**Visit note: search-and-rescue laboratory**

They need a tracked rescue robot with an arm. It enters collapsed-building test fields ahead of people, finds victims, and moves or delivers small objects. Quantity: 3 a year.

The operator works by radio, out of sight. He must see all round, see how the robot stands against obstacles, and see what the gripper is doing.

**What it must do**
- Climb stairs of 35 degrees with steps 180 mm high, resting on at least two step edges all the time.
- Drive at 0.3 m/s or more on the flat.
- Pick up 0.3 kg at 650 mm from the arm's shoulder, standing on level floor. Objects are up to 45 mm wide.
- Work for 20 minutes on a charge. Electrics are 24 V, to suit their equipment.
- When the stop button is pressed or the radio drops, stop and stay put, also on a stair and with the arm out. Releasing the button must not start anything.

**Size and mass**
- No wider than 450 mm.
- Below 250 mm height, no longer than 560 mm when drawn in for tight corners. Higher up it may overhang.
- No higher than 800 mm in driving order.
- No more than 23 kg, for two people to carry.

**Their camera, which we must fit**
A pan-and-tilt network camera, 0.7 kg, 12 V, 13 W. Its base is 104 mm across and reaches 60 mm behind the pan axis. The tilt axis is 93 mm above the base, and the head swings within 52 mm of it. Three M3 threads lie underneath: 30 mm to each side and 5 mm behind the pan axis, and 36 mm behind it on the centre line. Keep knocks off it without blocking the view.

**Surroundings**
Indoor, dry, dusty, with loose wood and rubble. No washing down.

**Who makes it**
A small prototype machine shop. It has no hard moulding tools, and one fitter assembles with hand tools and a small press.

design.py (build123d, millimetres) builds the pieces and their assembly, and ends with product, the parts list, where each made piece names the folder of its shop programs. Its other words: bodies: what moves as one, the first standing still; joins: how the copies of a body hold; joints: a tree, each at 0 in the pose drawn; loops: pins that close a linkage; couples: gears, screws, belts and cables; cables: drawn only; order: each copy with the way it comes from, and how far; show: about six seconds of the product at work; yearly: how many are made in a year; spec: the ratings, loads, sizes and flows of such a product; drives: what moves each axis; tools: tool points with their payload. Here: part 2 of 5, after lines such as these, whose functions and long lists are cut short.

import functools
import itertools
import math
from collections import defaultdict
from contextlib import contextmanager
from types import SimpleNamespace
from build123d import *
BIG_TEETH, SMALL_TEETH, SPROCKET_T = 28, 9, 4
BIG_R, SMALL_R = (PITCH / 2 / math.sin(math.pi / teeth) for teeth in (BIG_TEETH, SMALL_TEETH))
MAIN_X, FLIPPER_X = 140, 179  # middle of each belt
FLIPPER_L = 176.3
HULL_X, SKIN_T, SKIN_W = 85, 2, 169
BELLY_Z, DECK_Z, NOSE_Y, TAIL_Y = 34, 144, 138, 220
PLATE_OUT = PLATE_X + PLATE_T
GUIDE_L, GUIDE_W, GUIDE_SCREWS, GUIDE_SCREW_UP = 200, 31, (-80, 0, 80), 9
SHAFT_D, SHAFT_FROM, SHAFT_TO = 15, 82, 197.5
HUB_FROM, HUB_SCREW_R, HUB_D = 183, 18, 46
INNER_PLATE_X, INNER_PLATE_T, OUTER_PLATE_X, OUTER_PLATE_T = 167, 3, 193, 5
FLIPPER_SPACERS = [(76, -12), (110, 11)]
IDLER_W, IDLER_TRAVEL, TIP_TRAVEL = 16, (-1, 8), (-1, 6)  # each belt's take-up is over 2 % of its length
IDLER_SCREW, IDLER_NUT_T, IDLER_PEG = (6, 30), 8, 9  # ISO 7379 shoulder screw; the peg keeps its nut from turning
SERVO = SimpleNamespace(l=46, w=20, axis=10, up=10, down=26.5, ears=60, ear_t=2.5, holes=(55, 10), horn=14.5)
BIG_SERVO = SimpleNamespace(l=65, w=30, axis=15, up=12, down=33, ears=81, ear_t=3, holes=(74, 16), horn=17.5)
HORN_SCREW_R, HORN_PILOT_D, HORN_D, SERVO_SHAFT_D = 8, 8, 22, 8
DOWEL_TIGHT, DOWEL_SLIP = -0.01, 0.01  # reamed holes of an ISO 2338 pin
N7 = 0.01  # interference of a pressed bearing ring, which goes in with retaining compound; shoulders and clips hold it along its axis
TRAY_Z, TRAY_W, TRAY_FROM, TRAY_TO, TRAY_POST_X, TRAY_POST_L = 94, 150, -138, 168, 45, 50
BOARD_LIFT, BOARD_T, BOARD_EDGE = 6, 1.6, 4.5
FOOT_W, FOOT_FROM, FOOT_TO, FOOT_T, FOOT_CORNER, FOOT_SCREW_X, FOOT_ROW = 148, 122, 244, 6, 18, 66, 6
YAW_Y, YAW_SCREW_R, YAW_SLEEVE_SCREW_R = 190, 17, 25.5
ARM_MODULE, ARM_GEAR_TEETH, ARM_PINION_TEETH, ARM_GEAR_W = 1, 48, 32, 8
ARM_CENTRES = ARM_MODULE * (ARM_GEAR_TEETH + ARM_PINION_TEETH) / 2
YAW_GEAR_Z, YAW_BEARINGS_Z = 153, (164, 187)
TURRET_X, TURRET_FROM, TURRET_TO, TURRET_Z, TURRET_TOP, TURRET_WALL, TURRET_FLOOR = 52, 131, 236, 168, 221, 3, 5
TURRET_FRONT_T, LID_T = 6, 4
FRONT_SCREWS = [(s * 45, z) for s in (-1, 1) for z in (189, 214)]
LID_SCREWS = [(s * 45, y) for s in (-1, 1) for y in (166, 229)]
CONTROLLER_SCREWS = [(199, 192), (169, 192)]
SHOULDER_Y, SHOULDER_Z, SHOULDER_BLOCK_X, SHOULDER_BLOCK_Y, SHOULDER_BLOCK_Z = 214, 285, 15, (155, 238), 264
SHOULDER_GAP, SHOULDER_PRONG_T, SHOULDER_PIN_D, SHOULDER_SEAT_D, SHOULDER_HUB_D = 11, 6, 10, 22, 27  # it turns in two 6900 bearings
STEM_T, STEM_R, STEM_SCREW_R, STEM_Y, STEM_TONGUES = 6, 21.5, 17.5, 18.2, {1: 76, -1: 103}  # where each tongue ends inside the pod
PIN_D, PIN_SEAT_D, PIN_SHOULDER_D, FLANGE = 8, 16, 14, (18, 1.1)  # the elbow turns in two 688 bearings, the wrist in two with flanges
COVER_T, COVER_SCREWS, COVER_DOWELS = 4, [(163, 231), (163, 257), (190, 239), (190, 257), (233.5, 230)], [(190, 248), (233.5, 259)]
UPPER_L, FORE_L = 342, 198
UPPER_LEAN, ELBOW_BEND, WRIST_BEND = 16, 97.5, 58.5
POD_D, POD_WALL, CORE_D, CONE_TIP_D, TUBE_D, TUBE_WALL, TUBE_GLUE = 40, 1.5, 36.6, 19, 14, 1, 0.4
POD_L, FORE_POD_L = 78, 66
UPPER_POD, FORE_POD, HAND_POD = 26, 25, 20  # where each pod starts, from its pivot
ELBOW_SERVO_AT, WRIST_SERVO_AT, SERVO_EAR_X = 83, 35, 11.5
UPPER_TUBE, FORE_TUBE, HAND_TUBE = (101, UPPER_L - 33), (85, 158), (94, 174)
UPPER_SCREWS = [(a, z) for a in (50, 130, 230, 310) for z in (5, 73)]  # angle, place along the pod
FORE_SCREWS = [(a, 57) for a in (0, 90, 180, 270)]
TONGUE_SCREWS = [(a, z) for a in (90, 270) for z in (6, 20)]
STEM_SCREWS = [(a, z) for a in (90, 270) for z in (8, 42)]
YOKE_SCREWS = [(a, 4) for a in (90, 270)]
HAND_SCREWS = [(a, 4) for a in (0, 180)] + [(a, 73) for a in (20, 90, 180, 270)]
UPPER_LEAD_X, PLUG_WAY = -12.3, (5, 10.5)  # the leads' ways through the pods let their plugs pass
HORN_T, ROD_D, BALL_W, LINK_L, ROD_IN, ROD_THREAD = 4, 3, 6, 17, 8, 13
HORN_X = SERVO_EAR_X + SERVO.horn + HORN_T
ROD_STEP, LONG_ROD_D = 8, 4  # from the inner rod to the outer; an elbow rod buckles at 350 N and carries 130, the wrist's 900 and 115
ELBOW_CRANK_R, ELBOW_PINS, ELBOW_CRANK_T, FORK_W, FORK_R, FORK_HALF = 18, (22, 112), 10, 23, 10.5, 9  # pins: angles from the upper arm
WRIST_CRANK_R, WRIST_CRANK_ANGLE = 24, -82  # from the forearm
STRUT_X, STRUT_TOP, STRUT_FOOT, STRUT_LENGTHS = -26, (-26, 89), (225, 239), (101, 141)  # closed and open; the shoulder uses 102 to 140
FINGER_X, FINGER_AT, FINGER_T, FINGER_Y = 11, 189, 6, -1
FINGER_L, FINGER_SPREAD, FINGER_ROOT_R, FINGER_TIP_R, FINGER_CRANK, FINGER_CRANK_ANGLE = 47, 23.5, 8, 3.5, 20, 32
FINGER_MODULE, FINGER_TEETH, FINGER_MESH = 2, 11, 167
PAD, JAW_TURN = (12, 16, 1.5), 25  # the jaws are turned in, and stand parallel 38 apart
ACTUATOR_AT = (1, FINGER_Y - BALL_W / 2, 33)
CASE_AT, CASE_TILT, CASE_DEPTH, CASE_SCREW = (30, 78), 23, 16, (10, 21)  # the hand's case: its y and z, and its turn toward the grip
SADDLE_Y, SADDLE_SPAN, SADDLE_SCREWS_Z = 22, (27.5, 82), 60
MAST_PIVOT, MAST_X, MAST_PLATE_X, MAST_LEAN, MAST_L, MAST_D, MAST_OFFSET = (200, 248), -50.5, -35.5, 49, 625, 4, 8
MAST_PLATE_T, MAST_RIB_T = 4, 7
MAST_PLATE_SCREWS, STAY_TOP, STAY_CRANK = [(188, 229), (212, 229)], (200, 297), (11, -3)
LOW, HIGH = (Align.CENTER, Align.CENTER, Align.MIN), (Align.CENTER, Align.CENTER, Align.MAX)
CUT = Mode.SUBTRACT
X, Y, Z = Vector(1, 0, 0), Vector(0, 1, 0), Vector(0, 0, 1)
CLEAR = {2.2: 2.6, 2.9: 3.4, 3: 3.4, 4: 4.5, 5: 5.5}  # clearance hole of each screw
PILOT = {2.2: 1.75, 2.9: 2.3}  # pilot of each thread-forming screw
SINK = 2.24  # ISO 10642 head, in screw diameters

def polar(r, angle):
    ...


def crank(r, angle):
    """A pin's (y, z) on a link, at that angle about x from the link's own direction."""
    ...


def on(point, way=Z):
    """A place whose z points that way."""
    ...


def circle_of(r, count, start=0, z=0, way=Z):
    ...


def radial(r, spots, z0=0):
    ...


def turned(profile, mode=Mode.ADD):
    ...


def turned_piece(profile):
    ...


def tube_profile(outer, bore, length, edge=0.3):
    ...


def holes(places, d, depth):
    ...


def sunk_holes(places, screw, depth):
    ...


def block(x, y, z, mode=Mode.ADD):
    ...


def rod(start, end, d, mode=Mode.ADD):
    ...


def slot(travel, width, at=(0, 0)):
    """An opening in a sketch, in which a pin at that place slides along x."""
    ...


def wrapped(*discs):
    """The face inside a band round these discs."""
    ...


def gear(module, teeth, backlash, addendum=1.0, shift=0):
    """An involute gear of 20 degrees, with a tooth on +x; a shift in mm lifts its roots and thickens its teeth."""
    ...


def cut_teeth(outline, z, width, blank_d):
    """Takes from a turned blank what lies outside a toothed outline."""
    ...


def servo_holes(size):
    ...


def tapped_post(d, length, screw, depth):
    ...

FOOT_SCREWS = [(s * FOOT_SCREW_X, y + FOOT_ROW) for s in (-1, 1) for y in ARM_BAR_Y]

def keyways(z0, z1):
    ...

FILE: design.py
def make_idler_nut():
    with BuildPart() as nut:
        with BuildSketch():
            with Locations((-IDLER_PEG / 2, 0)):
                SlotCenterToCenter(IDLER_PEG, 16)
        extrude(amount=IDLER_NUT_T)
        holes([(0, 0, IDLER_NUT_T)], 5, IDLER_NUT_T)
        holes([(-IDLER_PEG, 0, IDLER_NUT_T)], IDLER_SCREW[0] + DOWEL_TIGHT, IDLER_NUT_T)
    return nut.part


PLATES_APART, FLIPPER_OUT = OUTER_PLATE_X - INNER_PLATE_X - INNER_PLATE_T, OUTER_PLATE_X + OUTER_PLATE_T
TIP_AXLE = [(0, OUTER_PLATE_X - PLATES_APART), (6, OUTER_PLATE_X - PLATES_APART, 0.3), (6, FLIPPER_X + IDLER_W / 2), (8, FLIPPER_X + IDLER_W / 2), (8, OUTER_PLATE_X, 0.3), (0, OUTER_PLATE_X)]


def make_tip_axle():
    with BuildPart() as axle:
        turned(TIP_AXLE)
        holes([on((0, 0, OUTER_PLATE_X - PLATES_APART), -Z), on((0, 0, OUTER_PLATE_X))], 3, 7)
    return axle.part


FLIPPER_HUB = [(SHAFT_D + 0.02, HUB_FROM, 0.4), (28, HUB_FROM, 0.3), (28, OUTER_PLATE_X - 6), (HUB_D, OUTER_PLATE_X - 6, 0.4), (HUB_D, OUTER_PLATE_X, 0.3), (23.96, OUTER_PLATE_X),
               (23.96, FLIPPER_OUT, 0.4), (SHAFT_D + 0.02, FLIPPER_OUT, 0.4)]


def make_flipper_hub():
    with BuildPart() as hub:
        turned(FLIPPER_HUB)
        keyways(HUB_FROM, FLIPPER_OUT)
        holes(circle_of(HUB_SCREW_R, 4, 45, OUTER_PLATE_X), 4, 6)
    return hub.part


HUB_CAP_T = 3
HUB_CAP = [(CLEAR[5], 0), (HUB_D, 0), (HUB_D, 0.8), (14, HUB_CAP_T), (CLEAR[5], HUB_CAP_T)]


def make_hub_cap():
    with BuildPart() as cap:
        turned(HUB_CAP)
    return cap.part


def flipper_plate_holes():
    with Locations(*FLIPPER_SPACERS):
        Circle(CLEAR[4] / 2, mode=CUT)
    slot(TIP_TRAVEL, CLEAR[3] + 0.2, (FLIPPER_L, 0))  # takes up the belt's slack


def make_outer_plate():
    with BuildPart() as plate:
        with BuildSketch():
            add(wrapped((0, 0, BIG_R - 1.5), (FLIPPER_L, 0, SMALL_R - 1)))
            flipper_plate_holes()
            Circle(12, mode=CUT)
            with Locations((140, 11), (140, -11), (156, 0)):
                Circle(2.5, mode=CUT)  # drains
        extrude(amount=OUTER_PLATE_T)
        sunk_holes(circle_of(HUB_SCREW_R, 4, 45, OUTER_PLATE_T), 4, OUTER_PLATE_T)
    return plate.part


def make_inner_plate():
    with BuildPart() as plate:
        with BuildSketch() as frame:
            Polygon((38, -26), (124, -17), (FLIPPER_L + 11, -10), (FLIPPER_L + 11, 10), (108, 21), (96, 15), (58, 33), (52, 25), (86, 8), (52, -14), (44, -14), align=None)
            Polygon((87, -12), (124, -9), (100, 2), align=None, mode=CUT)
            fillet(frame.vertices(), 2)
            flipper_plate_holes()
        extrude(amount=INNER_PLATE_T)
    return plate.part


FLIPPER_SPACER = (10, PLATES_APART, 4, 7)


def make_flipper_spacer():
    return tapped_post(*FLIPPER_SPACER)


GUIDE_RAIL, GUIDE_FACE, GUIDE_H, GUIDE_RAMP = 2.6, 5, 11, 30  # the rail's top and the face beside it, from the chain's pitch line


def guide_rail():
    """Seen from the chain: it runs between the inner plates, and is pointed at both ends."""
    with BuildSketch() as rail:
        Polygon(*[(s * x, t * y) for s, t in ((1, -1), (1, 1), (-1, 1), (-1, -1)) for x, y in ((GUIDE_L / 2 - 16, SPROCKET_T / 2), (GUIDE_L / 2, 1))[::-s * t]], align=None)
    return rail.sketch


def make_chain_guide():
    """x along the run, y from the chain's pitch line into the loop, z from the side plate. The rollers run on its rail."""
    ramp = GUIDE_H / 2 / math.tan(math.radians(GUIDE_RAMP))
    with BuildPart() as guide:
        block((-GUIDE_L, GUIDE_L), (GUIDE_FACE, GUIDE_RAIL + GUIDE_H), (0, GUIDE_W))
        extrude(Plane.XZ.offset(-GUIDE_FACE) * Pos(0, MAIN_X - PLATE_OUT) * guide_rail(), GUIDE_FACE - GUIDE_RAIL, dir=-Y)
        with BuildSketch():
            with Locations((0, GUIDE_RAIL + GUIDE_H / 2)):
                Trapezoid(GUIDE_L + 2 * ramp, GUIDE_H, GUIDE_RAMP, rotation=180)
        extrude(amount=GUIDE_W, mode=Mode.INTERSECT)
        holes([(x, GUIDE_SCREW_UP, GUIDE_W) for x in GUIDE_SCREWS], CLEAR[4], GUIDE_W)
    return guide.part


# ======== Arm base: the printed pieces stand in the robot's own coordinates ========
FOOT_Z = DECK_Z + FOOT_T


def make_arm_foot():
    with BuildPart() as foot:
        with BuildSketch() as outline:
            with Locations((0, (FOOT_FROM + FOOT_TO) / 2)):
                Rectangle(FOOT_W, FOOT_TO - FOOT_FROM)
            chamfer(outline.vertices().group_by(Axis.Y)[-1], FOOT_CORNER)
            fillet(outline.vertices(), 4)
            with Locations((0, YAW_Y)):
                Circle(12.05, mode=CUT)
        extrude(amount=FOOT_T)
        holes([(x, y, FOOT_T) for x, y in FOOT_SCREWS], CLEAR[4], FOOT_T)
        sunk_holes([Pos(0, YAW_Y) * p for p in circle_of(YAW_SCREW_R, 4, 45, 0, -Z)], 4, FOOT_T)
    return foot.part


ARM_GEAR_D, ARM_PINION_D = (ARM_MODULE * (teeth + 2) for teeth in (ARM_GEAR_TEETH, ARM_PINION_TEETH))
YAW_TOP = YAW_BEARINGS_Z[1] + 7
YAW_POST = [(17, FOOT_Z - 4, 1), (24, FOOT_Z - 4, 0.5), (24, FOOT_Z), (42, FOOT_Z, 0.3), (42, YAW_GEAR_Z), (ARM_GEAR_D, YAW_GEAR_Z), (ARM_GEAR_D, YAW_GEAR_Z + ARM_GEAR_W),
            (28.4, YAW_GEAR_Z + ARM_GEAR_W), (28.4, YAW_BEARINGS_Z[0]), (25, YAW_BEARINGS_Z[0]), (25, YAW_TOP), (23.9, YAW_TOP), (23.9, YAW_TOP + 1.3), (25, YAW_TOP + 1.3),
            (25, YAW_TOP + 3.5, 0.5), (17, YAW_TOP + 3.5, 1)]


def oversize(profile, d):
    return [(d + 1, z) if size == d else (size, z, *edge) for size, z, *edge in profile]


def make_yaw_post():
    with BuildPart() as post:
        turned(oversize(YAW_POST, ARM_GEAR_D))
        cut_teeth(gear(ARM_MODULE, ARM_GEAR_TEETH, 0.06), YAW_GEAR_Z, ARM_GEAR_W, ARM_GEAR_D)
        holes(circle_of(YAW_SCREW_R, 4, 45, FOOT_Z, -Z), 4, YAW_GEAR_Z + ARM_GEAR_W - FOOT_Z)
    return post.part


YAW_SLEEVE = [(37 - N7, YAW_BEARINGS_Z[0], 0.4), (58, YAW_BEARINGS_Z[0], 0.4), (58, TURRET_Z, 0.3), (44, TURRET_Z), (44, YAW_TOP, 0.6), (37 - N7, YAW_TOP, 0.4),
              (37 - N7, YAW_BEARINGS_Z[1]), (34, YAW_BEARINGS_Z[1]), (34, YAW_BEARINGS_Z[0] + 7), (37 - N7, YAW_BEARINGS_Z[0] + 7)]


def make_yaw_sleeve():
    with BuildPart() as sleeve:
        turned(YAW_SLEEVE)
        holes(circle_of(YAW_SLEEVE_SCREW_R, 4, 45, TURRET_Z), 3, TURRET_Z - YAW_BEARINGS_Z[0])
    return sleeve.part


ARM_PINION = [(HORN_PILOT_D + 0.05, 0, 0.4), (ARM_PINION_D, 0), (ARM_PINION_D, ARM_GEAR_W), (HORN_PILOT_D + 0.05, ARM_GEAR_W, 0.4)]


def make_arm_pinion():
    with BuildPart() as pinion:
        turned(oversize(ARM_PINION, ARM_PINION_D))
        cut_teeth(gear(ARM_MODULE, ARM_PINION_TEETH, 0.06), 0, ARM_GEAR_W, ARM_PINION_D)
        holes(circle_of(HORN_SCREW_R, 4, 45, ARM_GEAR_W), CLEAR[3], ARM_GEAR_W)
    return pinion.part


PINION_HUB, PINION_JOURNAL = 3, (14.2, 19.4)
SHOULDER_PINION = [(HORN_PILOT_D + 0.05, 0), (HORN_D, 0, 0.3), (HORN_D, PINION_HUB), (ARM_PINION_D, PINION_HUB), (ARM_PINION_D, PINION_HUB + ARM_GEAR_W), (9.8, PINION_HUB + ARM_GEAR_W),
                   (9.8, PINION_JOURNAL[0]), (PIN_D - 0.01, PINION_JOURNAL[0]), (PIN_D - 0.01, PINION_JOURNAL[1], 0.4), (0, PINION_JOURNAL[1]), (0, 2.5), (HORN_PILOT_D + 0.05, 2.5)]


def make_shoulder_pinion():
    """It lies between the servo's horn and a bearing in the gear cover."""
    with BuildPart() as pinion:
        turned(oversize(SHOULDER_PINION, ARM_PINION_D))
        cut_teeth(gear(ARM_MODULE, ARM_PINION_TEETH, 0.06), PINION_HUB, ARM_GEAR_W, ARM_PINION_D)
        holes(circle_of(HORN_SCREW_R, 4, 45, PINION_HUB + ARM_GEAR_W), CLEAR[3], PINION_HUB + ARM_GEAR_W)
    return pinion.part


FLOOR_Z = TURRET_Z + TURRET_FLOOR
YAW_SERVO = Location(Plane((0, YAW_Y - ARM_CENTRES, FLOOR_Z + SERVO.ear_t), x_dir=X, z_dir=-Z))
SHOULDER_SERVO = Location(Plane((SHOULDER_BLOCK_X + BIG_SERVO.ear_t, SHOULDER_Y, SHOULDER_Z - ARM_CENTRES), x_dir=Y, z_dir=-X))
MAST_LEAD_HOLE, ARM_LEAD_HOLE, SERVO_LEAD_HOLE = (216, 180), (-20.5, 203), (32, 144)


def make_turret():
    inside = TURRET_X - TURRET_WALL
    with BuildPart() as tub:
        block((-TURRET_X, TURRET_X), (TURRET_FROM, TURRET_TO), (TURRET_Z, TURRET_TOP))
        fillet(tub.edges().filter_by(Axis.Z).group_by(Axis.Y)[-1], 3)
        block((-inside, inside), (TURRET_FROM, TURRET_TO - TURRET_WALL), (FLOOR_Z, TURRET_TOP), CUT)
        for x, y in LID_SCREWS:
            block((x - math.copysign(4.5, x), math.copysign(inside, x)), (y - 4.5, y + 4.5), (TURRET_TOP - 12, TURRET_TOP))
        for x, z in FRONT_SCREWS:
            block((x - math.copysign(4.5, x), math.copysign(inside, x)), (TURRET_FROM, TURRET_FROM + 8.5), (z - 4.5, z + 4.5))
        holes([(x, y, TURRET_TOP) for x, y in LID_SCREWS], PILOT[2.9], 11)
        holes([on((x, TURRET_FROM, z), -Y) for x, z in FRONT_SCREWS], PILOT[2.9], 8.5)
        holes([(0, YAW_Y, FLOOR_Z)], 44.3, TURRET_FLOOR)
        holes([Pos(0, YAW_Y) * p for p in circle_of(YAW_SLEEVE_SCREW_R, 4, 45, FLOOR_Z)], CLEAR[3], TURRET_FLOOR)
        with Locations(YAW_SERVO * Pos(SERVO.axis - SERVO.l / 2, 0, SERVO.ear_t)):
            Box(SERVO.l + 0.6, SERVO.w + 0.6, TURRET_FLOOR, align=LOW, mode=CUT)
        holes([(0, YAW_Y - ARM_CENTRES, FLOOR_Z)], 23, TURRET_FLOOR)  # lets the servo's horn through
        with Locations(*[YAW_SERVO * Pos(x, y, SERVO.ear_t + TURRET_FLOOR) for x, y in servo_holes(SERVO)]):
            Cylinder(3.5, 2.5, align=LOW)
        holes([YAW_SERVO * on((x, y, SERVO.ear_t), -Z) for x, y in servo_holes(SERVO)], PILOT[2.9], TURRET_FLOOR + 2.5)
        holes([on((-TURRET_X, y, z), -X) for y, z in CONTROLLER_SCREWS], CLEAR[3], TURRET_WALL)
        holes([on((-TURRET_X, *MAST_LEAD_HOLE), -X)], 7, TURRET_WALL)
        holes([on((ARM_LEAD_HOLE[0], TURRET_TO, ARM_LEAD_HOLE[1]), Y)], 11, TURRET_WALL)
    return tub.part


def make_turret_front():
    front, top = TURRET_FROM - TURRET_FRONT_T, TURRET_TOP + LID_T
    with BuildPart() as plate:
        block((-TURRET_X, TURRET_X), (front, TURRET_FROM), (TURRET_Z, top))
        for s in (-1, 1):
            block((s * 17, s * 41), (front + 3, front + 24), (top + 0.3, top + 24))  # guards ahead of the shoulder
            block((s * 17, s * 41), (front + 3, TURRET_FROM), (top, top + 0.3))
            block((s * 19.5, s * 38.5), (TURRET_FROM, front + 24), (top + 0.3, top + 21.5), CUT)
            block((s * 15, s * TURRET_X), (front, front + 0.8), (top - 19, top - 18), CUT)
        block((-15, 15), (front, front + 2.5), (TURRET_Z, top), CUT)
        holes([on((x, front, z), -Y) for x, z in FRONT_SCREWS], CLEAR[3], TURRET_FRONT_T)
    return plate.part


def make_shoulder_block():
    """The turret's lid, with the servo's seat and the fork of the shoulder."""
    lid, servo_z, outside = TURRET_TOP + LID_T, SHOULDER_Z - ARM_CENTRES, SHOULDER_GAP + SHOULDER_PRONG_T
    with BuildPart() as part:
        block((-TURRET_X, TURRET_X), (TURRET_FROM + 0.2, TURRET_TO), (TURRET_TOP, lid))
        fillet(part.edges().filter_by(Axis.Z).group_by(Axis.Y)[-1], 3)
        block((-SHOULDER_BLOCK_X, SHOULDER_BLOCK_X), SHOULDER_BLOCK_Y, (TURRET_TOP, SHOULDER_BLOCK_Z))
        with BuildSketch(Plane.YZ):
            add(wrapped((SHOULDER_Y - 21, SHOULDER_BLOCK_Z + 2, 2), (SHOULDER_Y + 21, SHOULDER_BLOCK_Z + 2, 2), (SHOULDER_Y, SHOULDER_Z, 11)))
            with Locations((SHOULDER_BLOCK_Y[0], SHOULDER_BLOCK_Z)):  # a rib along the block carries each prong
                Rectangle(SHOULDER_BLOCK_Y[1] - SHOULDER_BLOCK_Y[0], 3.5, align=Align.MIN)
        extrude(amount=outside, both=True)
        rod((-SHOULDER_GAP, SHOULDER_Y, SHOULDER_Z), (SHOULDER_GAP, SHOULDER_Y, SHOULDER_Z), ARM_GEAR_D + 3, CUT)
        block((-SHOULDER_GAP, SHOULDER_GAP), SHOULDER_BLOCK_Y, (SHOULDER_BLOCK_Z, SHOULDER_Z), CUT)
        holes([on((outside, SHOULDER_Y, SHOULDER_Z), X)], SHOULDER_PIN_D, 2 * outside)
        holes([(0, SHOULDER_Y - UPPER_POD - STEM_SCREWS[0][1], SHOULDER_BLOCK_Z)], 8, 1.5)  # for a screw's head, when the arm lies level
        with Locations(SHOULDER_SERVO * Pos(BIG_SERVO.axis - BIG_SERVO.l / 2, 0, 0)):
            Box(BIG_SERVO.l + 0.6, BIG_SERVO.w + 0.6, BIG_SERVO.up + 0.5, align=LOW, mode=CUT)
        rod((-SHOULDER_BLOCK_X, SHOULDER_Y, servo_z), (6, SHOULDER_Y, servo_z), ARM_PINION_D + 1.6, CUT)
        block((-SHOULDER_BLOCK_X, 2.5), (168, 185), (lid + 4, SHOULDER_BLOCK_Z - 4), CUT)  # for lightness
        holes([SHOULDER_SERVO * on((x, y, BIG_SERVO.ear_t), -Z) for x, y in servo_holes(BIG_SERVO)], PILOT[2.9], 12)
        holes([on((-SHOULDER_BLOCK_X, y, z), -X) for y, z in COVER_SCREWS], PILOT[2.9], 8)
        holes([on((-SHOULDER_BLOCK_X, y, z), -X) for y, z in COVER_DOWELS], 3 + DOWEL_SLIP, 7)
        block((MAST_PLATE_X, MAST_PLATE_X - MAST_RIB_T), (MAST_PLATE_SCREWS[0][0] - 6, MAST_PLATE_SCREWS[1][0] + 6), (lid, lid + 8))  # rib for the mast
        holes([on((MAST_PLATE_X - MAST_RIB_T, y, z), -X) for y, z in MAST_PLATE_SCREWS], CLEAR[3], MAST_RIB_T)
        holes([(x, y, lid) for x, y in LID_SCREWS], CLEAR[3], LID_T)
        holes([(*SERVO_LEAD_HOLE, lid)], 11, LID_T)
    return part.part


def make_gear_cover():
    """x is the robot's y, y its z."""
    with BuildPart() as cover:
        with BuildSketch():
            with Locations((sum(SHOULDER_BLOCK_Y) / 2, (TURRET_TOP + LID_T + SHOULDER_BLOCK_Z) / 2)):
                RectangleRounded(SHOULDER_BLOCK_Y[1] - SHOULDER_BLOCK_Y[0], SHOULDER_BLOCK_Z - TURRET_TOP - LID_T - 1, 2)
            with Locations(*COVER_SCREWS):
                Circle(CLEAR[3] / 2, mode=CUT)
            with Locations(STRUT_FOOT):
                Circle(1.5, mode=CUT)
            with Locations(*COVER_DOWELS):
                Circle((3 + DOWEL_TIGHT) / 2, mode=CUT)
            with Locations((SHOULDER_Y, SHOULDER_Z - ARM_CENTRES)):
                Circle((PIN_SEAT_D - N7) / 2, mode=CUT)
        extrude(amount=COVER_T)
    return cover.part


SHOULDER_HALF, SHOULDER_TEETH = SHOULDER_GAP - 0.5, (-10, -STEM_T / 2)
SHOULDER_GEAR = [(SHOULDER_SEAT_D - N7, -SHOULDER_HALF, 0.3), (SHOULDER_HUB_D, -SHOULDER_HALF), (SHOULDER_HUB_D, SHOULDER_TEETH[0]), (ARM_GEAR_D, SHOULDER_TEETH[0]), (ARM_GEAR_D, SHOULDER_TEETH[1]),
                 (SHOULDER_HUB_D - 0.04, SHOULDER_TEETH[1]), (SHOULDER_HUB_D - 0.04, SHOULDER_HALF, 0.5), (SHOULDER_SEAT_D - N7, SHOULDER_HALF, 0.3), (SHOULDER_SEAT_D - N7, SHOULDER_HALF - 6),
                 (19, SHOULDER_HALF - 6), (19, 6 - SHOULDER_HALF), (SHOULDER_SEAT_D - N7, 6 - SHOULDER_HALF)]


def make_shoulder_gear():
    width = SHOULDER_TEETH[1] - SHOULDER_TEETH[0]
    with BuildPart() as wheel:
        turned(oversize(SHOULDER_GEAR, ARM_GEAR_D))
        cut_teeth(gear(ARM_MODULE, ARM_GEAR_TEETH, 0.06), SHOULDER_TEETH[0], width, ARM_GEAR_D)
        holes(circle_of(STEM_SCREW_R, 4, 45, SHOULDER_TEETH[1]), 3, width)
    return wheel.part


def pin_profile(d, length):
    return [(0, -2), (1.3 * d, -2, 0.4), (1.3 * d, 0), (d - 0.01, 0), (d - 0.01, length, 0.4), (0, length)]


def pivot_pin(d, length):
    with BuildPart() as pin:
        turned(pin_profile(d, length))
        holes([(0, 0, length)], 5, 10)
    return pin.part


SHOULDER_W = 2 * (SHOULDER_GAP + SHOULDER_PRONG_T)
ELBOW_PIN_L = FORK_W - 0.3  # short, so that its screw clamps inner rings, spacers and crank


def make_shoulder_pin():
    return pivot_pin(SHOULDER_PIN_D, SHOULDER_W)


def make_elbow_pin():
    return pivot_pin(PIN_D, ELBOW_PIN_L)


# ======== Arm links: z runs along the link from its pivot, x along the pivot ========
ELBOW_SERVO = Location(Plane((SERVO_EAR_X, 0, ELBOW_SERVO_AT), x_dir=Z, z_dir=X))
WRIST_SERVO = Location(Plane((-SERVO_EAR_X, 0, WRIST_SERVO_AT), x_dir=-Z, z_dir=-X))


def pod_core(start, end, cone, tube_from):
    """The plug inside a pod's sleeve, and the cone in which the next tube is bonded."""
    socket = TUBE_D + TUBE_GLUE
    turned([(0, start), (CORE_D, start, 0.6), (CORE_D, end), *((d, end + z) for d, z in cone), (socket, end + cone[-1][1], 0.6), (socket, tube_from), (0, tube_from)])


def servo_pocket(place, screws):
    with Locations(place * Pos(SERVO.axis - SERVO.l / 2, 0, 0)):
        Box(SERVO.l + 0.6, SERVO.w + 0.6, 2 * POD_D, mode=CUT)
        Box(SERVO.ears + 0.6, SERVO.w + 0.6, POD_D, align=LOW, mode=CUT)
    holes([place * Pos(x, y) for x, y in screws], PILOT[2.9], 8)


STEM_GAP = SERVO.w / 2 + 0.3
STEM_ROOT = ELBOW_SERVO_AT + SERVO.axis - SERVO.l - 2.3  # the floor of its fork
LUG_FOOT, LUG_SCREWS = (26, 5), [STRUT_TOP[1] + s * 9.5 for s in (-1, 1)]


def make_upper_stem():
    """x across the arm, y along it. It takes the arm's load from the pod's sleeve to the shoulder gear."""
    with BuildPart() as stem:
        with BuildSketch() as outline:
            Circle(STEM_R)
            for s, end in STEM_TONGUES.items():
                with Locations((s * STEM_Y / 2, end / 2)):
                    Rectangle(STEM_Y, end)
            with Locations((0, STEM_ROOT)):
                RectangleRounded(2 * STEM_GAP, POD_L, 2, align=(Align.CENTER, Align.MIN), mode=CUT)
            fillet([v for v in outline.vertices() if 1 < v.Y < STEM_R], 8)
            Circle(SHOULDER_HUB_D / 2, mode=CUT)
        extrude(amount=STEM_T)
        sunk_holes(circle_of(STEM_SCREW_R, 4, 45, STEM_T), 3, STEM_T)
        spots = [(1 if a == 90 else -1, UPPER_POD + z) for a, z in STEM_SCREWS] + [(-1, z) for z in LUG_SCREWS]
        holes([on((s * STEM_Y, z, STEM_T / 2), X * s) for s, z in spots], 3, STEM_Y - STEM_GAP)
    return stem.part


def make_strut_lug():
    """In the stem's coordinates; it stands on the long tongue, in a slot of the sleeve."""
    (x, y), (length, height) = STRUT_TOP, LUG_FOOT
    with BuildPart() as lug:
        with BuildSketch() as outline:
            with Locations((-STEM_Y, y)):
                Rectangle(height, length, align=(Align.MAX, Align.CENTER))
                Rectangle(-x - STEM_Y, 10, align=(Align.MAX, Align.CENTER))
            with Locations(STRUT_TOP):
                Circle(5)
            fillet([v for v in outline.vertices() if abs(v.X + STEM_Y + height) < 0.1], 1)
            with Locations(STRUT_TOP):
                Circle(CLEAR[3] / 2, mode=CUT)
        extrude(amount=STEM_T)
        holes([on((-STEM_Y - height, z, STEM_T / 2), -X) for z in LUG_SCREWS], 3.2, height)
    return lug.part


def make_upper_core():
    end, half, (thick, wide) = UPPER_POD + POD_L, STEM_T / 2 + 0.15, PLUG_WAY
    with BuildPart() as core:
        pod_core(UPPER_POD, end, [(POD_D, 0), (POD_D, 1), (CONE_TIP_D, 13)], UPPER_TUBE[0])
        block((-half, half), (-POD_D, POD_D), (UPPER_POD, STEM_ROOT + 3), CUT)  # for the stem
        for s, top in STEM_TONGUES.items():
            block((-half, half), (s * (STEM_GAP - 0.2), s * POD_D), (UPPER_POD, top + 0.3), CUT)
        servo_pocket(ELBOW_SERVO, servo_holes(SERVO))
        block((UPPER_LEAD_X + thick / 2, -POD_D), (-wide / 2, wide / 2), (UPPER_POD, end), CUT)
        block((UPPER_LEAD_X + thick / 2, UPPER_LEAD_X - thick / 2), (-wide / 2, wide / 2), (end, end + 13), CUT)
        holes(radial(CORE_D / 2, UPPER_SCREWS, UPPER_POD), PILOT[2.2], 6)
    return core.part


TONGUE_TO, FORE_LEAD_X = FORE_POD + 25.5, 1


def make_forearm_core():
    with BuildPart() as core:
        pod_core(TONGUE_TO + 0.5, FORE_POD + FORE_POD_L, [(POD_D, 0), (POD_D, 1), (CONE_TIP_D, 12)], FORE_TUBE[0])
        servo_pocket(WRIST_SERVO, servo_holes(SERVO)[:2])
        holes([(FORE_LEAD_X, 0, FORE_TUBE[0] + 1)], 9.5, 25)  # for the leads
        holes(radial(CORE_D / 2, FORE_SCREWS, FORE_POD), PILOT[2.2], 6)
    return core.part


HAND_PIN = crank(WRIST_CRANK_R, WRIST_CRANK_ANGLE - WRIST_BEND)
WRIST_HUB_X, WRIST_HUB_R, BRACKET_X = (-12, 4), 10.5, 4
YOKE_Y, YOKE_FLOOR, YOKE_TO = (11, 18), 27, 38  # the bracket's fork inside the hand's pod
CASE_SCREWS = [(s * CASE_SCREW[0], CASE_SCREW[1]) for s in (-1, 1)]
HAND_CASE = Pos(0, *CASE_AT) * Rot(CASE_TILT, 0, 0)
SADDLE_SCREWS = [on((s * CASE_SCREW[0], SADDLE_Y, SADDLE_SCREWS_Z), Y) for s in (-1, 1)]
HAND_LEAD = (8.5, -6)


def bracket_outline():
    """x across the hand, y along it."""
    inner, outer = YOKE_Y
    with BuildSketch() as outline:
        add(wrapped((*HAND_PIN, 6.5), (0, 0, WRIST_HUB_R + 0.5)))
        Polygon((-8, 0), (8, 0), (outer, HAND_POD - 1), (outer, YOKE_TO), (-outer, YOKE_TO), (-outer, HAND_POD - 1), align=None)
        with Locations((0, YOKE_FLOOR)):
            RectangleRounded(2 * inner, YOKE_TO, 4.5, align=(Align.CENTER, Align.MIN), mode=CUT)
        fillet([v for v in outline.vertices() if 2 < v.Y < 8], 6)
    return outline.sketch


def make_wrist_bracket():
    """z runs along the wrist's axis."""
    (x, _, z), (inner, outer) = ACTUATOR_AT, YOKE_Y
    with BuildPart() as bracket:
        extrude(bracket_outline(), BRACKET_X, both=True)
        rod((0, 0, WRIST_HUB_X[0]), (0, 0, 0), 2 * WRIST_HUB_R)
        holes([(0, 0, BRACKET_X)], PIN_SEAT_D - N7, WRIST_HUB_X[1] - WRIST_HUB_X[0])
        holes([(*HAND_PIN, BRACKET_X)], CLEAR[4], 2 * BRACKET_X)
        holes([on((s * outer, z, x), X * s) for s in (-1, 1)], 3 + DOWEL_SLIP, outer - inner)  # for the actuator's pin
        holes([on((s * outer, HAND_POD + YOKE_SCREWS[0][1], 0), X * s) for s in (-1, 1)], 3, 8)
    return bracket.part


WRIST_POST = tube_profile(12, 0, HORN_X - BRACKET_X, 0.4)


def make_wrist_post():
    with BuildPart() as post:
        turned(WRIST_POST)
        holes([on((0, 0, 0), -Z)], 4, 10)
        holes([(0, 0, HORN_X - BRACKET_X)], 3, 8)
    return post.part


def make_hand_core():
    (x, y, z), end, half = ACTUATOR_AT, HAND_POD + POD_L, BRACKET_X + 0.15
    with BuildPart() as core:
        pod_core(HAND_POD, end, [(CONE_TIP_D + 2, 10)], HAND_TUBE[0])
        block((-half, half), (-POD_D, POD_D), (HAND_POD, YOKE_FLOOR + 1), CUT)  # for the wrist bracket
        for s in (-1, 1):
            block((-half, half), (s * (YOKE_Y[0] - 4), s * POD_D), (HAND_POD, YOKE_TO + 0.3), CUT)
        block((x - 7.5, POD_D), (y - 6.3, y + 6.3), (z - 5, z + 52), CUT)  # the actuator swings here
        block((5.5, POD_D), (y - 3, y + 3), (z, end + 10), CUT)
        rod((x, -POD_D, z), (x, POD_D, z), 3.3, CUT)  # for the actuator's pin
        with Locations((*HAND_LEAD, HAND_POD)):
            Box(PLUG_WAY[0], 8.6, z - HAND_POD, align=LOW, mode=CUT)
        holes(radial(CORE_D / 2, HAND_SCREWS, HAND_POD), PILOT[2.2], 6)
        holes(SADDLE_SCREWS, PILOT[2.9], SADDLE_Y - 5)
    return core.part

def sleeve_blank(length, screws):
    turned([(POD_D - 2 * POD_WALL, 0), (POD_D, 0), (POD_D, length), (POD_D - 2 * POD_WALL, length)])
    holes(radial(POD_D / 2, screws), CLEAR[2.2], 2 * POD_WALL)


def servo_window(middle):
    """Seen along the servo's output: x across the pod, y along it."""
    with BuildSketch() as window:
        with Locations((0, middle)):
            RectangleRounded(SERVO.w + 1.6, SERVO.ears + 1.6, 2.5)
    return window.sketch


UPPER_WINDOW = ELBOW_SERVO_AT + SERVO.axis - SERVO.l / 2 - UPPER_POD
FORE_WINDOW = WRIST_SERVO_AT - SERVO.axis + SERVO.l / 2 - FORE_POD


def lug_slot():
    """Seen from the strut's lug: x across the pod, y along it."""
    with BuildSketch() as opening:
        with Locations((0, STRUT_TOP[1] - LUG_FOOT[0] / 2 - 2.5 - UPPER_POD)):
            RectangleRounded(STEM_T + 0.6, LUG_FOOT[0] + 12, 2.4, align=(Align.CENTER, Align.MIN))
    return opening.sketch


def make_upper_sleeve():
    with BuildPart() as sleeve:
        sleeve_blank(POD_L, UPPER_SCREWS)
        holes(radial(POD_D / 2, STEM_SCREWS), CLEAR[3], 2 * POD_WALL)
        extrude(Plane.XZ * lug_slot(), POD_D, mode=CUT)
        extrude(Plane.YZ * servo_window(UPPER_WINDOW), POD_D, mode=CUT)
    return sleeve.part


def make_forearm_sleeve():
    with BuildPart() as sleeve:
        sleeve_blank(FORE_POD_L, FORE_SCREWS)
        holes(radial(POD_D / 2, TONGUE_SCREWS), CLEAR[3], 2 * POD_WALL)
        extrude(Plane.YZ * servo_window(FORE_WINDOW), -POD_D, mode=CUT)
    return sleeve.part


def make_hand_sleeve():
    with BuildPart() as sleeve:
        sleeve_blank(POD_L, HAND_SCREWS)
        holes(radial(POD_D / 2, YOKE_SCREWS), CLEAR[3], 2 * POD_WALL)
        holes([Pos(0, 0, -HAND_POD) * p for p in SADDLE_SCREWS], CLEAR[3], 10)
    return sleeve.part


FORK_SCREW, PALM_SCREW = 7, 5  # from the tube's end


def arm_tube(span, screws=(), d=0):
    with BuildPart() as tube:
        turned([(TUBE_D - 2 * TUBE_WALL, 0), (TUBE_D, 0), (TUBE_D, span[1] - span[0]), (TUBE_D - 2 * TUBE_WALL, span[1] - span[0])])
        if screws:
            holes(radial(TUBE_D / 2, screws, span[1] - span[0]), d, 2 * TUBE_WALL)
    return tube.part


def make_upper_tube():
    return arm_tube(UPPER_TUBE, [(0, -FORK_SCREW), (180, -FORK_SCREW)], CLEAR[3])


def make_forearm_tube():
    return arm_tube(FORE_TUBE)


def make_hand_tube():
    return arm_tube(HAND_TUBE, [(90, -PALM_SCREW)], CLEAR[2.2])


FORK_BASE, FORK_SLOT, FORK_SPIGOT = UPPER_TUBE[1] - UPPER_L, -24, (TUBE_D - 2 * TUBE_WALL - 0.1, 20)


def fork_outline(length):
    """Seen along the pin: x across the arm, y along it."""
    with BuildSketch() as outline:
        Circle(FORK_R)
        Rectangle(2 * FORK_HALF, length, align=(Align.CENTER, Align.MAX))
        fillet([v for v in outline.vertices() if -FORK_R < v.Y < -1], 6)
    return outline.sketch


def make_elbow_fork():
    """z = 0 at the elbow's axis. The bearings lie far apart, in its prongs, because the rods pull at one side."""
    gap, (d, length) = ELBOW_CRANK_T / 2 + 0.5, FORK_SPIGOT
    with BuildPart() as fork:
        extrude(Plane.YZ * fork_outline(-FORK_BASE), FORK_W / 2, both=True)
        with BuildSketch(Plane.XZ):
            with Locations((0, FORK_SLOT)):
                RectangleRounded(2 * gap, 50, 3.5, align=(Align.CENTER, Align.MIN))
        extrude(amount=FORK_R, both=True, mode=CUT)
        turned([(0, FORK_BASE), (d, FORK_BASE), (d, FORK_BASE - length, 0.4), (0, FORK_BASE - length)])
        holes([on((FORK_W / 2, 0, 0), X)], PIN_SHOULDER_D, FORK_W)
        holes([on((s * FORK_W / 2, 0, 0), X * s) for s in (-1, 1)], PIN_SEAT_D - N7, 5)
        holes([on((d / 2, 0, FORK_BASE - FORK_SCREW), X)], 3, d)
    return fork.part


FORE_PINS = [crank(ELBOW_CRANK_R, a - ELBOW_BEND) for a in ELBOW_PINS]
TONGUE_Y = 17.8
POST_D, POST_THREAD, POST_STUD, POST_FLATS, POST_FOOT = 8, 6, 9.5, 10, 4


def elbow_crank_outline():
    """x across the forearm, y along it; its two tongues embrace the wrist servo."""
    gap, back = SERVO.w / 2 + 0.3, WRIST_SERVO_AT - SERVO.axis - 0.3
    with BuildSketch() as outline:
        add(wrapped((0, 0, 10), (*FORE_PINS[0], 6.5), (TONGUE_Y - 1, TONGUE_TO - 1, 1), (1 - TONGUE_Y, TONGUE_TO - 1, 1), (4 - TONGUE_Y, back, 4)))
        with Locations((TONGUE_Y, FORE_POD - 6)):
            RectangleRounded(20, 60, 5, align=Align.MIN, mode=CUT)
        with Locations((0, back)):
            Rectangle(2 * gap, TONGUE_TO, align=(Align.CENTER, Align.MIN), mode=CUT)
        with Locations((-gap + 1.2, back + 1.2), (gap - 1.2, back + 1.2)):
            Circle(2.2, mode=CUT)  # clears the servo's corners
    return outline.sketch


def make_elbow_crank():
    with BuildPart() as part:
        extrude(elbow_crank_outline(), ELBOW_CRANK_T)
        holes([(0, 0, ELBOW_CRANK_T)], PIN_D, ELBOW_CRANK_T)
        holes([(*pin, ELBOW_CRANK_T) for pin in FORE_PINS], POST_THREAD, ELBOW_CRANK_T)
        holes([on((s * TONGUE_Y, FORE_POD + z, ELBOW_CRANK_T / 2), X * s) for s in (-1, 1) for _, z in TONGUE_SCREWS[:2]], 3, TONGUE_Y - SERVO.w / 2)
    return part.part


POST_LENGTHS = [HORN_X - ELBOW_CRANK_T / 2 + k * ROD_STEP for k in (0, 1)]


def post_profile(length):
    """Its end is thinner, for the inner rod passes there."""
    return [(0, -POST_STUD), (POST_THREAD, -POST_STUD, 0.6), (POST_THREAD, -2), (4.7, -2), (4.7, 0), (12, 0), (12, POST_FOOT), (POST_D, POST_FOOT), (POST_D, POST_LENGTHS[0] - 4),
            (6.5, POST_LENGTHS[0] - 2), (6.5, length, 0.6), (0, length)]


def crank_post(length):
    """Its hexagon foot is drawn tight with 6 kN, and stays shut under 10 N m; the rod gives 6 at most."""
    with BuildPart() as post:
        turned(post_profile(length))
        with BuildSketch():
            Circle(7)
            RegularPolygon(POST_FLATS / 2, 6, major_radius=False, mode=CUT)
        extrude(amount=POST_FOOT, mode=CUT)
        holes([(0, 0, length)], 3, 8)
    return post.part


def make_short_post():
    return crank_post(POST_LENGTHS[0])


def make_long_post():
    return crank_post(POST_LENGTHS[1])


SPACER = tube_profile(7, 3.2, ROD_STEP)
STRUT_SPACER_L = -STEM_T / 2 - STRUT_X - BALL_W / 2
STRUT_SPACER = [(3.2, 0), (5.5, 0, 0.3), (5.5, STRUT_SPACER_L - 6), (10, STRUT_SPACER_L - 2), (10, STRUT_SPACER_L, 0.3), (3.2, STRUT_SPACER_L)]  # its wide foot bears on the lug
FOOT_SPACER = tube_profile(5.5, 3.2, -SHOULDER_BLOCK_X - COVER_T - STRUT_X - BALL_W / 2)


def make_brass_spacer():
    return turned_piece(SPACER)


def make_strut_spacer():
    return turned_piece(STRUT_SPACER)


def make_foot_spacer():
    return turned_piece(FOOT_SPACER)


def horn(r, angles):
    with BuildPart() as disc:
        Cylinder(r + 4, HORN_T, align=LOW)
        holes([(0, 0, HORN_T)], HORN_PILOT_D + 0.2, HORN_T)
        holes([polar(r, a) + Z * HORN_T for a in angles], 3, HORN_T)
        sunk_holes(circle_of(HORN_SCREW_R, 4, 45, HORN_T), 3, HORN_T)
    return disc.part


def make_elbow_horn():
    return horn(ELBOW_CRANK_R, (0, ELBOW_PINS[1] - ELBOW_PINS[0]))


def make_wrist_disc():
    return horn(WRIST_CRANK_R, (0, 90, 180, 270))  # the spare holes are other settings


FINGER_PIN = Vector(FINGER_X, FINGER_AT) + polar(FINGER_CRANK, FINGER_CRANK_ANGLE - 90)  # (x, z) of the hand
ACTUATOR_REACH = (FINGER_PIN - Vector(ACTUATOR_AT[0], ACTUATOR_AT[2])).length
ACTUATOR_BODY, ACTUATOR_OUT = 49, 72
ROD_LENGTHS = {"Elbow rod": UPPER_L - ELBOW_SERVO_AT - 2 * (LINK_L - ROD_IN), "Wrist rod": FORE_L - WRIST_SERVO_AT - 2 * (LINK_L - ROD_IN),
               "Finger rod": round(ACTUATOR_REACH - ACTUATOR_OUT - LINK_L + 2 * ROD_IN)}


def rod_profile(name):
    length = ROD_LENGTHS[name]
    return [(0, 0), (ROD_D, 0, 0.4), (ROD_D, ROD_THREAD + 1.5), (LONG_ROD_D, ROD_THREAD + 2.5), (LONG_ROD_D, length - ROD_THREAD - 2.5), (ROD_D, length - ROD_THREAD - 1.5), (ROD_D, length, 0.4), (0, length)]


def make_elbow_rod():
    return turned_piece(rod_profile("Elbow rod"))


def make_wrist_rod():
    return turned_piece(rod_profile("Wrist rod"))


def make_finger_rod():
    with BuildPart() as wire:
        Cylinder(ROD_D / 2, ROD_LENGTHS["Finger rod"], align=LOW)
    return wire.part


WRIST_BEARINGS_X = (WRIST_HUB_X[0] - FLANGE[1], WRIST_HUB_X[1] + FLANGE[1])
WRIST_LUG_X = (WRIST_BEARINGS_X[1] + 1.5, WRIST_BEARINGS_X[1] + 11.5)
LUG_BAR, LUG_HEAD, LUG_SPIGOT, LUG_BORE = (24, 18), 6, (TUBE_D - 2 * TUBE_WALL - 0.2, 20), 9


def lug_outline(length):
    """Seen along the wrist's axis: x across the forearm, y along it."""
    with BuildSketch() as outline:
        Circle(LUG_BAR[1] / 2)
        Rectangle(LUG_BAR[1], length, align=(Align.CENTER, Align.MAX))
    return outline.sketch


def make_wrist_lug():
    """z = 0 at the wrist's axis. Its hollow spigot is bonded into the forearm's tube."""
    end, (d, length), back = FORE_TUBE[1] - FORE_L, LUG_SPIGOT, WRIST_LUG_X[1] - LUG_BAR[0]
    with BuildPart() as lug:
        extrude(Plane.YZ.offset(back) * lug_outline(-end), LUG_BAR[0])
        block((back, WRIST_LUG_X[0]), (-LUG_BAR[1], LUG_BAR[1]), (end + LUG_HEAD, LUG_BAR[1]), CUT)
        turned([(0, end), (d, end), (d, end - length, 0.4), (0, end - length)])
        holes([on((0, 0, end - length), -Z)], LUG_BORE, length + LUG_HEAD)  # for the leads
        holes([on((WRIST_LUG_X[1], 0, 0), X)], PIN_D, WRIST_LUG_X[1] - WRIST_LUG_X[0])
    return lug.part


WRIST_PIN = [(0, WRIST_BEARINGS_X[0]), (PIN_D - 0.01, WRIST_BEARINGS_X[0], 0.3), (PIN_D - 0.01, WRIST_BEARINGS_X[1]), (10.4, WRIST_BEARINGS_X[1]), (10.4, WRIST_BEARINGS_X[1] + 0.5),
             (16, WRIST_BEARINGS_X[1] + 0.5), (16, WRIST_LUG_X[0]), (PIN_D - 0.01, WRIST_LUG_X[0]), (PIN_D - 0.01, WRIST_LUG_X[1] - 0.4, 0.3), (0, WRIST_LUG_X[1] - 0.4)]


def make_wrist_pin():
    with BuildPart() as pin:
        turned(WRIST_PIN)
        holes([on((0, 0, WRIST_BEARINGS_X[0]), -Z), on((0, 0, WRIST_LUG_X[1] - 0.4))], 5, 10)
    return pin.part


PALM_Y = (FINGER_Y - 3, FINGER_Y + FINGER_T + 3)


def make_palm():
    end, bore = HAND_TUBE[1], TUBE_D - 2 * TUBE_WALL
    with BuildPart() as palm:
        with BuildSketch(Plane.XZ.offset(-PALM_Y[1])):
            add(wrapped((-7.5, end + 2, 2), (7.5, end + 2, 2), (FINGER_X, FINGER_AT, 6), (-FINGER_X, FINGER_AT, 6)))
            with Locations((-FINGER_X, FINGER_AT), (FINGER_X, FINGER_AT)):
                Circle(2.05, mode=CUT)
        extrude(amount=PALM_Y[1] - PALM_Y[0])
        block((-30, 30), (FINGER_Y - 0.3, FINGER_Y + FINGER_T + 0.3), (end + 3.2, FINGER_AT + 10), CUT)
        turned([(0, end + 2), (TUBE_D, end + 2), (TUBE_D, end), (bore - 0.3, end), (bore - 0.3, end - 14, 0.8), (0, end - 14)])
        for s in (-1, 1):
            block((s * (TUBE_D / 2 + 0.2), s * 9.5), (-1, 4), (end - 10, end + 2))
        holes(radial(bore / 2, [(90, end - PALM_SCREW)]), PILOT[2.2], 8)
    return palm.part


FINGER_TIP = polar(FINGER_L, 90 - FINGER_SPREAD)
FINGER_FACE = 180 - FINGER_SPREAD - math.degrees(math.asin((FINGER_ROOT_R - FINGER_TIP_R) / FINGER_L))  # the way its inner face looks
JAW = Location(Plane(FINGER_TIP + polar(FINGER_TIP_R - 2, FINGER_FACE) + polar(11, FINGER_FACE + 90) + polar(PAD[0] / 2, FINGER_FACE + JAW_TURN - 90) + Z * FINGER_T / 2,
                     x_dir=polar(1, FINGER_FACE + JAW_TURN + 90), z_dir=polar(1, FINGER_FACE + JAW_TURN)))  # the middle of the pad's seat


def finger_outline(first_tooth):
    """About its pivot: x outward, y down the hand. Three teeth gear it to the other finger."""
    step = 360 / FINGER_TEETH
    with BuildSketch() as outline:
        add(Rot(0, 0, first_tooth) * gear(FINGER_MODULE, FINGER_TEETH, 0.25, 0.8))
        Polygon((0, 0), *[tuple(polar(30, first_tooth + step * k))[:2] for k in (-0.5, 1, 2.5)], align=None, mode=Mode.INTERSECT)
        add(wrapped((0, 0, FINGER_ROOT_R), (FINGER_TIP.X, FINGER_TIP.Y, FINGER_TIP_R)))
    return outline.sketch


def jaw():
    """The pad's seat is wider than the finger, and tapers into it."""
    with BuildSketch(Plane(JAW * Rot(0, 90, 0))) as section:
        Polygon((0, -PAD[1] / 2), (1.5, -PAD[1] / 2), (5, -FINGER_T / 2), (5, FINGER_T / 2), (1.5, PAD[1] / 2), (0, PAD[1] / 2), align=None)
    extrude(section.sketch, PAD[0] / 2, both=True)
    with Locations(JAW):
        Box(PAD[0] + 0.6, PAD[1], FINGER_T, align=LOW, mode=CUT)


def make_left_finger():
    pin = FINGER_PIN - Vector(FINGER_X, FINGER_AT)
    with BuildPart() as finger:
        with BuildSketch():
            add(finger_outline(FINGER_MESH - 360 / FINGER_TEETH))
            add(wrapped((0, 0, 6), (pin.X, pin.Y, 4.5)))
            Circle(2.1, mode=CUT)
            with Locations(pin):
                Circle(2, mode=CUT)  # for a heat-set insert
        extrude(amount=FINGER_T)
        jaw()
    return finger.part


def make_right_finger():
    with BuildPart() as finger:
        with BuildSketch():
            add(finger_outline(FINGER_MESH - 540 / FINGER_TEETH))
            with Locations((7, -3)):
                Circle(8.5)
            Circle(2.1, mode=CUT)
        extrude(amount=FINGER_T)
        jaw()
    return finger.part


def make_finger_pad():
    with BuildPart() as pad:
        with BuildSketch():
            RectangleRounded(*PAD[:2], 1)
        extrude(amount=PAD[2])
    return pad.part


def camera_module_outline(gap):
    with BuildSketch() as outline:
        for y, width, height in ((10, 24, 10), (21, 6, 14), (33, 14, 14)):
            with Locations((0, y)):
                Rectangle(width + 2 * gap, height + 2 * gap)
    return outline.sketch


def make_camera_case():
    """y runs down the case, z is the way it looks."""
    with BuildPart() as case:
        with BuildSketch():
            Polygon((-15, 0), (15, 0), (18, 6), (18, 24), (10, 45), (-10, 45), (-18, 24), (-18, 6), align=None)
        extrude(amount=CASE_DEPTH)
        chamfer(case.edges().group_by(Axis.Z)[-1], 2)
        extrude(camera_module_outline(0.25), CASE_DEPTH - 2.8, mode=CUT)
        block((-5.5, 5.5), (27.5, 39), (0, CASE_DEPTH), CUT)  # lens window
        block((-11, 11), (7, 14.5), (CASE_DEPTH - 1, CASE_DEPTH), CUT)
        block((-11, -7), (0, 6), (0, 8), CUT)  # for the lead
        holes([(*p, CASE_DEPTH) for p in CASE_SCREWS], 6, 6)
        holes([(*p, CASE_DEPTH) for p in CASE_SCREWS], CLEAR[3], CASE_DEPTH)
    return case.part


CONVERTER, CONVERTER_AT = (13, 10, 3), (6.5, 33)  # brings the servo bus down to the hand camera's 12 V


def make_camera_saddle():
    """Its back stands the case up, and turns it toward the grip."""
    with BuildPart() as saddle:
        block((-14, 14), (12, SADDLE_Y), SADDLE_SPAN)
        with BuildSketch(Plane(HAND_CASE)):
            add(wrapped((-11, -12, 2), (11, -12, 2), (11, 24, 4), (6, 41, 4), (-6, 41, 4), (-11, 24, 4)))
        extrude(amount=-7)
        rod((0, 0, 0), (0, 0, HAND_TUBE[0]), POD_D, CUT)
        holes(SADDLE_SCREWS, CLEAR[3], 10)
        holes([HAND_CASE * Pos(*p) for p in CASE_SCREWS], PILOT[2.9], 7)
        holes([HAND_CASE * Pos(3, 7)], 3.6, 7)  # for the lead
    return saddle.part


# ======== Camera mast ========
MAST_HUB_T, MAST_SOCKET, HEAD_SOCKET = 10, (10, 32), (51, -4, 14)
MAST_HUB = Location(Plane((MAST_X - MAST_HUB_T / 2, *MAST_PIVOT), x_dir=(0, *crank(1, -MAST_LEAN)), z_dir=X))
STAY_FOOT = (MAST_HUB * Pos(*STAY_CRANK)).position
STAY_L = math.hypot(STAY_TOP[0] - STAY_FOOT.Y, STAY_TOP[1] - STAY_FOOT.Z)
STAY_T = 2
MAST_DRUM = [(CLEAR[4], 0), (26, 0, 0.5), (26, 5.5, 0.5), (10, 5.5), (10, MAST_PLATE_X - MAST_X - MAST_HUB_T / 2), (CLEAR[4], MAST_PLATE_X - MAST_X - MAST_HUB_T / 2)]


def make_mast_plate():
    """x is the robot's y, y its z."""
    with BuildPart() as plate:
        with BuildSketch():
            add(wrapped((*MAST_PLATE_SCREWS[0], 3.8), (*MAST_PLATE_SCREWS[1], 3.8), (*STAY_TOP, 5)))
            with Locations(*MAST_PLATE_SCREWS, STAY_TOP):
                Circle(1.5, mode=CUT)
            with Locations(MAST_PIVOT):
                Circle(2, mode=CUT)
            with Locations(*[(STAY_TOP[0], STAY_TOP[1] - k * 9) for k in (1, 2, 3)]):
                Circle(1.5, mode=CUT)  # other settings of the mast
        extrude(amount=MAST_PLATE_T)
    return plate.part


def make_mast_drum():
    return turned_piece(MAST_DRUM)


def make_mast_hub():
    """x runs up the mast."""
    axis = lambda x: (x, MAST_OFFSET, MAST_HUB_T / 2)
    with BuildPart() as hub:
        Cylinder(15, MAST_HUB_T, align=LOW)
        rod(axis(0), axis(MAST_SOCKET[1]), MAST_HUB_T - 0.6)
        rod(axis(MAST_SOCKET[0]), axis(MAST_SOCKET[1]), MAST_D + TUBE_GLUE, CUT)
        rod(axis(-16), axis(MAST_SOCKET[0]), 2.8, CUT)  # for the lead
        holes([(0, 0, MAST_HUB_T)], CLEAR[4], MAST_HUB_T)
        holes([(*STAY_CRANK, MAST_HUB_T)], PILOT[2.9], 8.5)
    return hub.part


def make_mast_stay():
    with BuildPart() as stay:
        with BuildSketch():
            with Locations((STAY_L / 2, 0)):
                Rectangle(STAY_L, 4.5)
            with Locations((0, 0), (STAY_L, 0)):
                Circle(4)
                Circle(CLEAR[3] / 2, mode=CUT)
        extrude(amount=STAY_T)
    return stay.part


def make_mast_head():
    """In the camera case's coordinates."""
    y, floor, mouth = HEAD_SOCKET
    with BuildPart() as head:
        with BuildSketch():
            add(wrapped((-11, 5, 4), (11, 5, 4), (11, 24, 4), (0, y, 5), (-11, 24, 4)))
        extrude(amount=-7)
        rod((0, y, -7), (0, y, mouth), 9)
        rod((0, y, floor), (0, y, mouth), MAST_D + TUBE_GLUE, CUT)
        holes([(0, y, floor), (0, 36, 0)], 2.8, 7)  # for the lead
        holes(CASE_SCREWS, PILOT[2.9], 7)
    return head.part


# ======== Bought parts ========
def make_screw(standard, d, length):
    """Its origin is on the face that bears on the work; the shank points to -z."""
    head_d, head_h = {"ISO4762": (1.5 * d + 1, d), "ISO7380": (1.9 * d, 0.55 * d), "TAPPING": (1.9 * d, 0.83 * d)}.get(standard, (d, 0))
    key = {3: 2, 4: 2.5, 5: 3}.get(d, 2) + 0.5 * (standard == "ISO4762") - 0.5 * (standard == "ISO4026")
    with BuildPart() as screw:
        tip = [(0, -length), (0.2 * d, -length), (d, 0.8 * d - length)] if standard == "TAPPING" else [(0, -length), (d, -length, 0.12 * d)]
        head = {"ISO4762": [(d, 0), (head_d, 0), (head_d, head_h, 0.1 * d)], "ISO4026": [(d, 0)], "ISO10642": [(d, -(SINK - 1) * d / 2), (SINK * d, 0)]}
        domed = [(d, 0), (head_d, 0), (head_d, head_h * (0.5 if standard == "TAPPING" else 0.15)), (0.8 * head_d, 0.75 * head_h), (0.45 * head_d, head_h)]
        turned(tip + head.get(standard, domed) + [(0, head_h)])
        with BuildSketch(Plane.XY.offset(head_h)):
            if standard == "TAPPING":
                Rectangle(head_d, 0.27 * d)
            else:
                RegularPolygon(key / 2, 6, major_radius=False)
        extrude(amount=-0.35 * d if standard == "TAPPING" else -0.45 * d, mode=CUT)
    return screw.part


def make_ring(bore, outside, height, z=0):
    with BuildPart() as ring:
        turned([(bore, z), (outside, z), (outside, z + height), (bore, z + height)])
    return ring.part


def hexagon(flats, z0, z1):
    with BuildSketch(Plane.XY.offset(z0)) as section:
        RegularPolygon(flats / 2, 6, major_radius=False)
    extrude(section.sketch, z1 - z0)


def make_lock_nut():
    with BuildPart() as nut:
        hexagon(5.5, 0, 2.4)
        turned([(0, 2.4), (5.2, 2.4), (5.2, 4, 0.4), (0, 4)])
        holes([(0, 0, 4)], 3, 4)
    return nut.part


def make_jam_nut():
    with BuildPart() as nut:
        hexagon(5.5, 0, 1.5)
        holes([(0, 0, 1.5)], 3, 1.5)
    return nut.part


def make_clinch_nut():
    return turned_piece([(3, -0.9), (4.2, -0.9), (4.2, 0), (6.3, 0), (6.3, 1.5), (3, 1.5)])


def make_board_standoff():
    with BuildPart() as standoff:
        turned([(3, 0), (4.2, 0), (4.2, SKIN_T + BOARD_LIFT), (3, SKIN_T + BOARD_LIFT)])
    return standoff.part


def make_tray_post():
    with BuildPart() as post:
        hexagon(7, 0, TRAY_POST_L)
        turned([(0, 0), (4, 0), (4, -7, 0.4), (0, -7)])
        holes([(0, 0, TRAY_POST_L)], 4, 10)
    return post.part


BEARINGS = {"686": (6, 13, 5), "688": (8, 16, 5), "F688": (8, 16, 5), "6900": (10, 22, 6), "71800": (10, 19, 5), "71801": (12, 21, 5), "6802": (15, 24, 5), "6805": (25, 37, 7), "6806": (30, 42, 7)}


def make_bearing_ring(number, outer):
    bore, outside, width = BEARINGS[number]
    split = bore + 0.32 * (outside - bore)
    if outer and number[0] == "F":  # its flange lies on z = 0
        return turned_piece([(split + 0.2, 0), (FLANGE[0], 0), FLANGE, (outside, FLANGE[1]), (outside, width, 0.3), (split + 0.2, width)])
    return turned_piece(tube_profile(outside, split + 0.2, width) if outer else [(bore, 0, 0.3), (split, 0), (split, width), (bore, width, 0.3)])


def make_circlip(groove, t, width, lug):
    """DIN 471."""
    with BuildPart() as clip:
        with BuildSketch():
            with Locations((0, 0.2 * width)):
                Circle(groove / 2 + 0.8 * width)
            Rectangle(11, groove / 2 + lug, align=(Align.CENTER, Align.MAX))
            Circle(groove / 2 + lug, mode=Mode.INTERSECT)
            Circle(groove / 2, mode=CUT)
            Rectangle(3.5, groove, align=(Align.CENTER, Align.MAX), mode=CUT)
            with Locations((-3.5, -groove / 2 - lug / 2 + 0.6), (3.5, -groove / 2 - lug / 2 + 0.6)):
                Circle(0.85, mode=CUT)
        extrude(amount=t)
    return clip.part
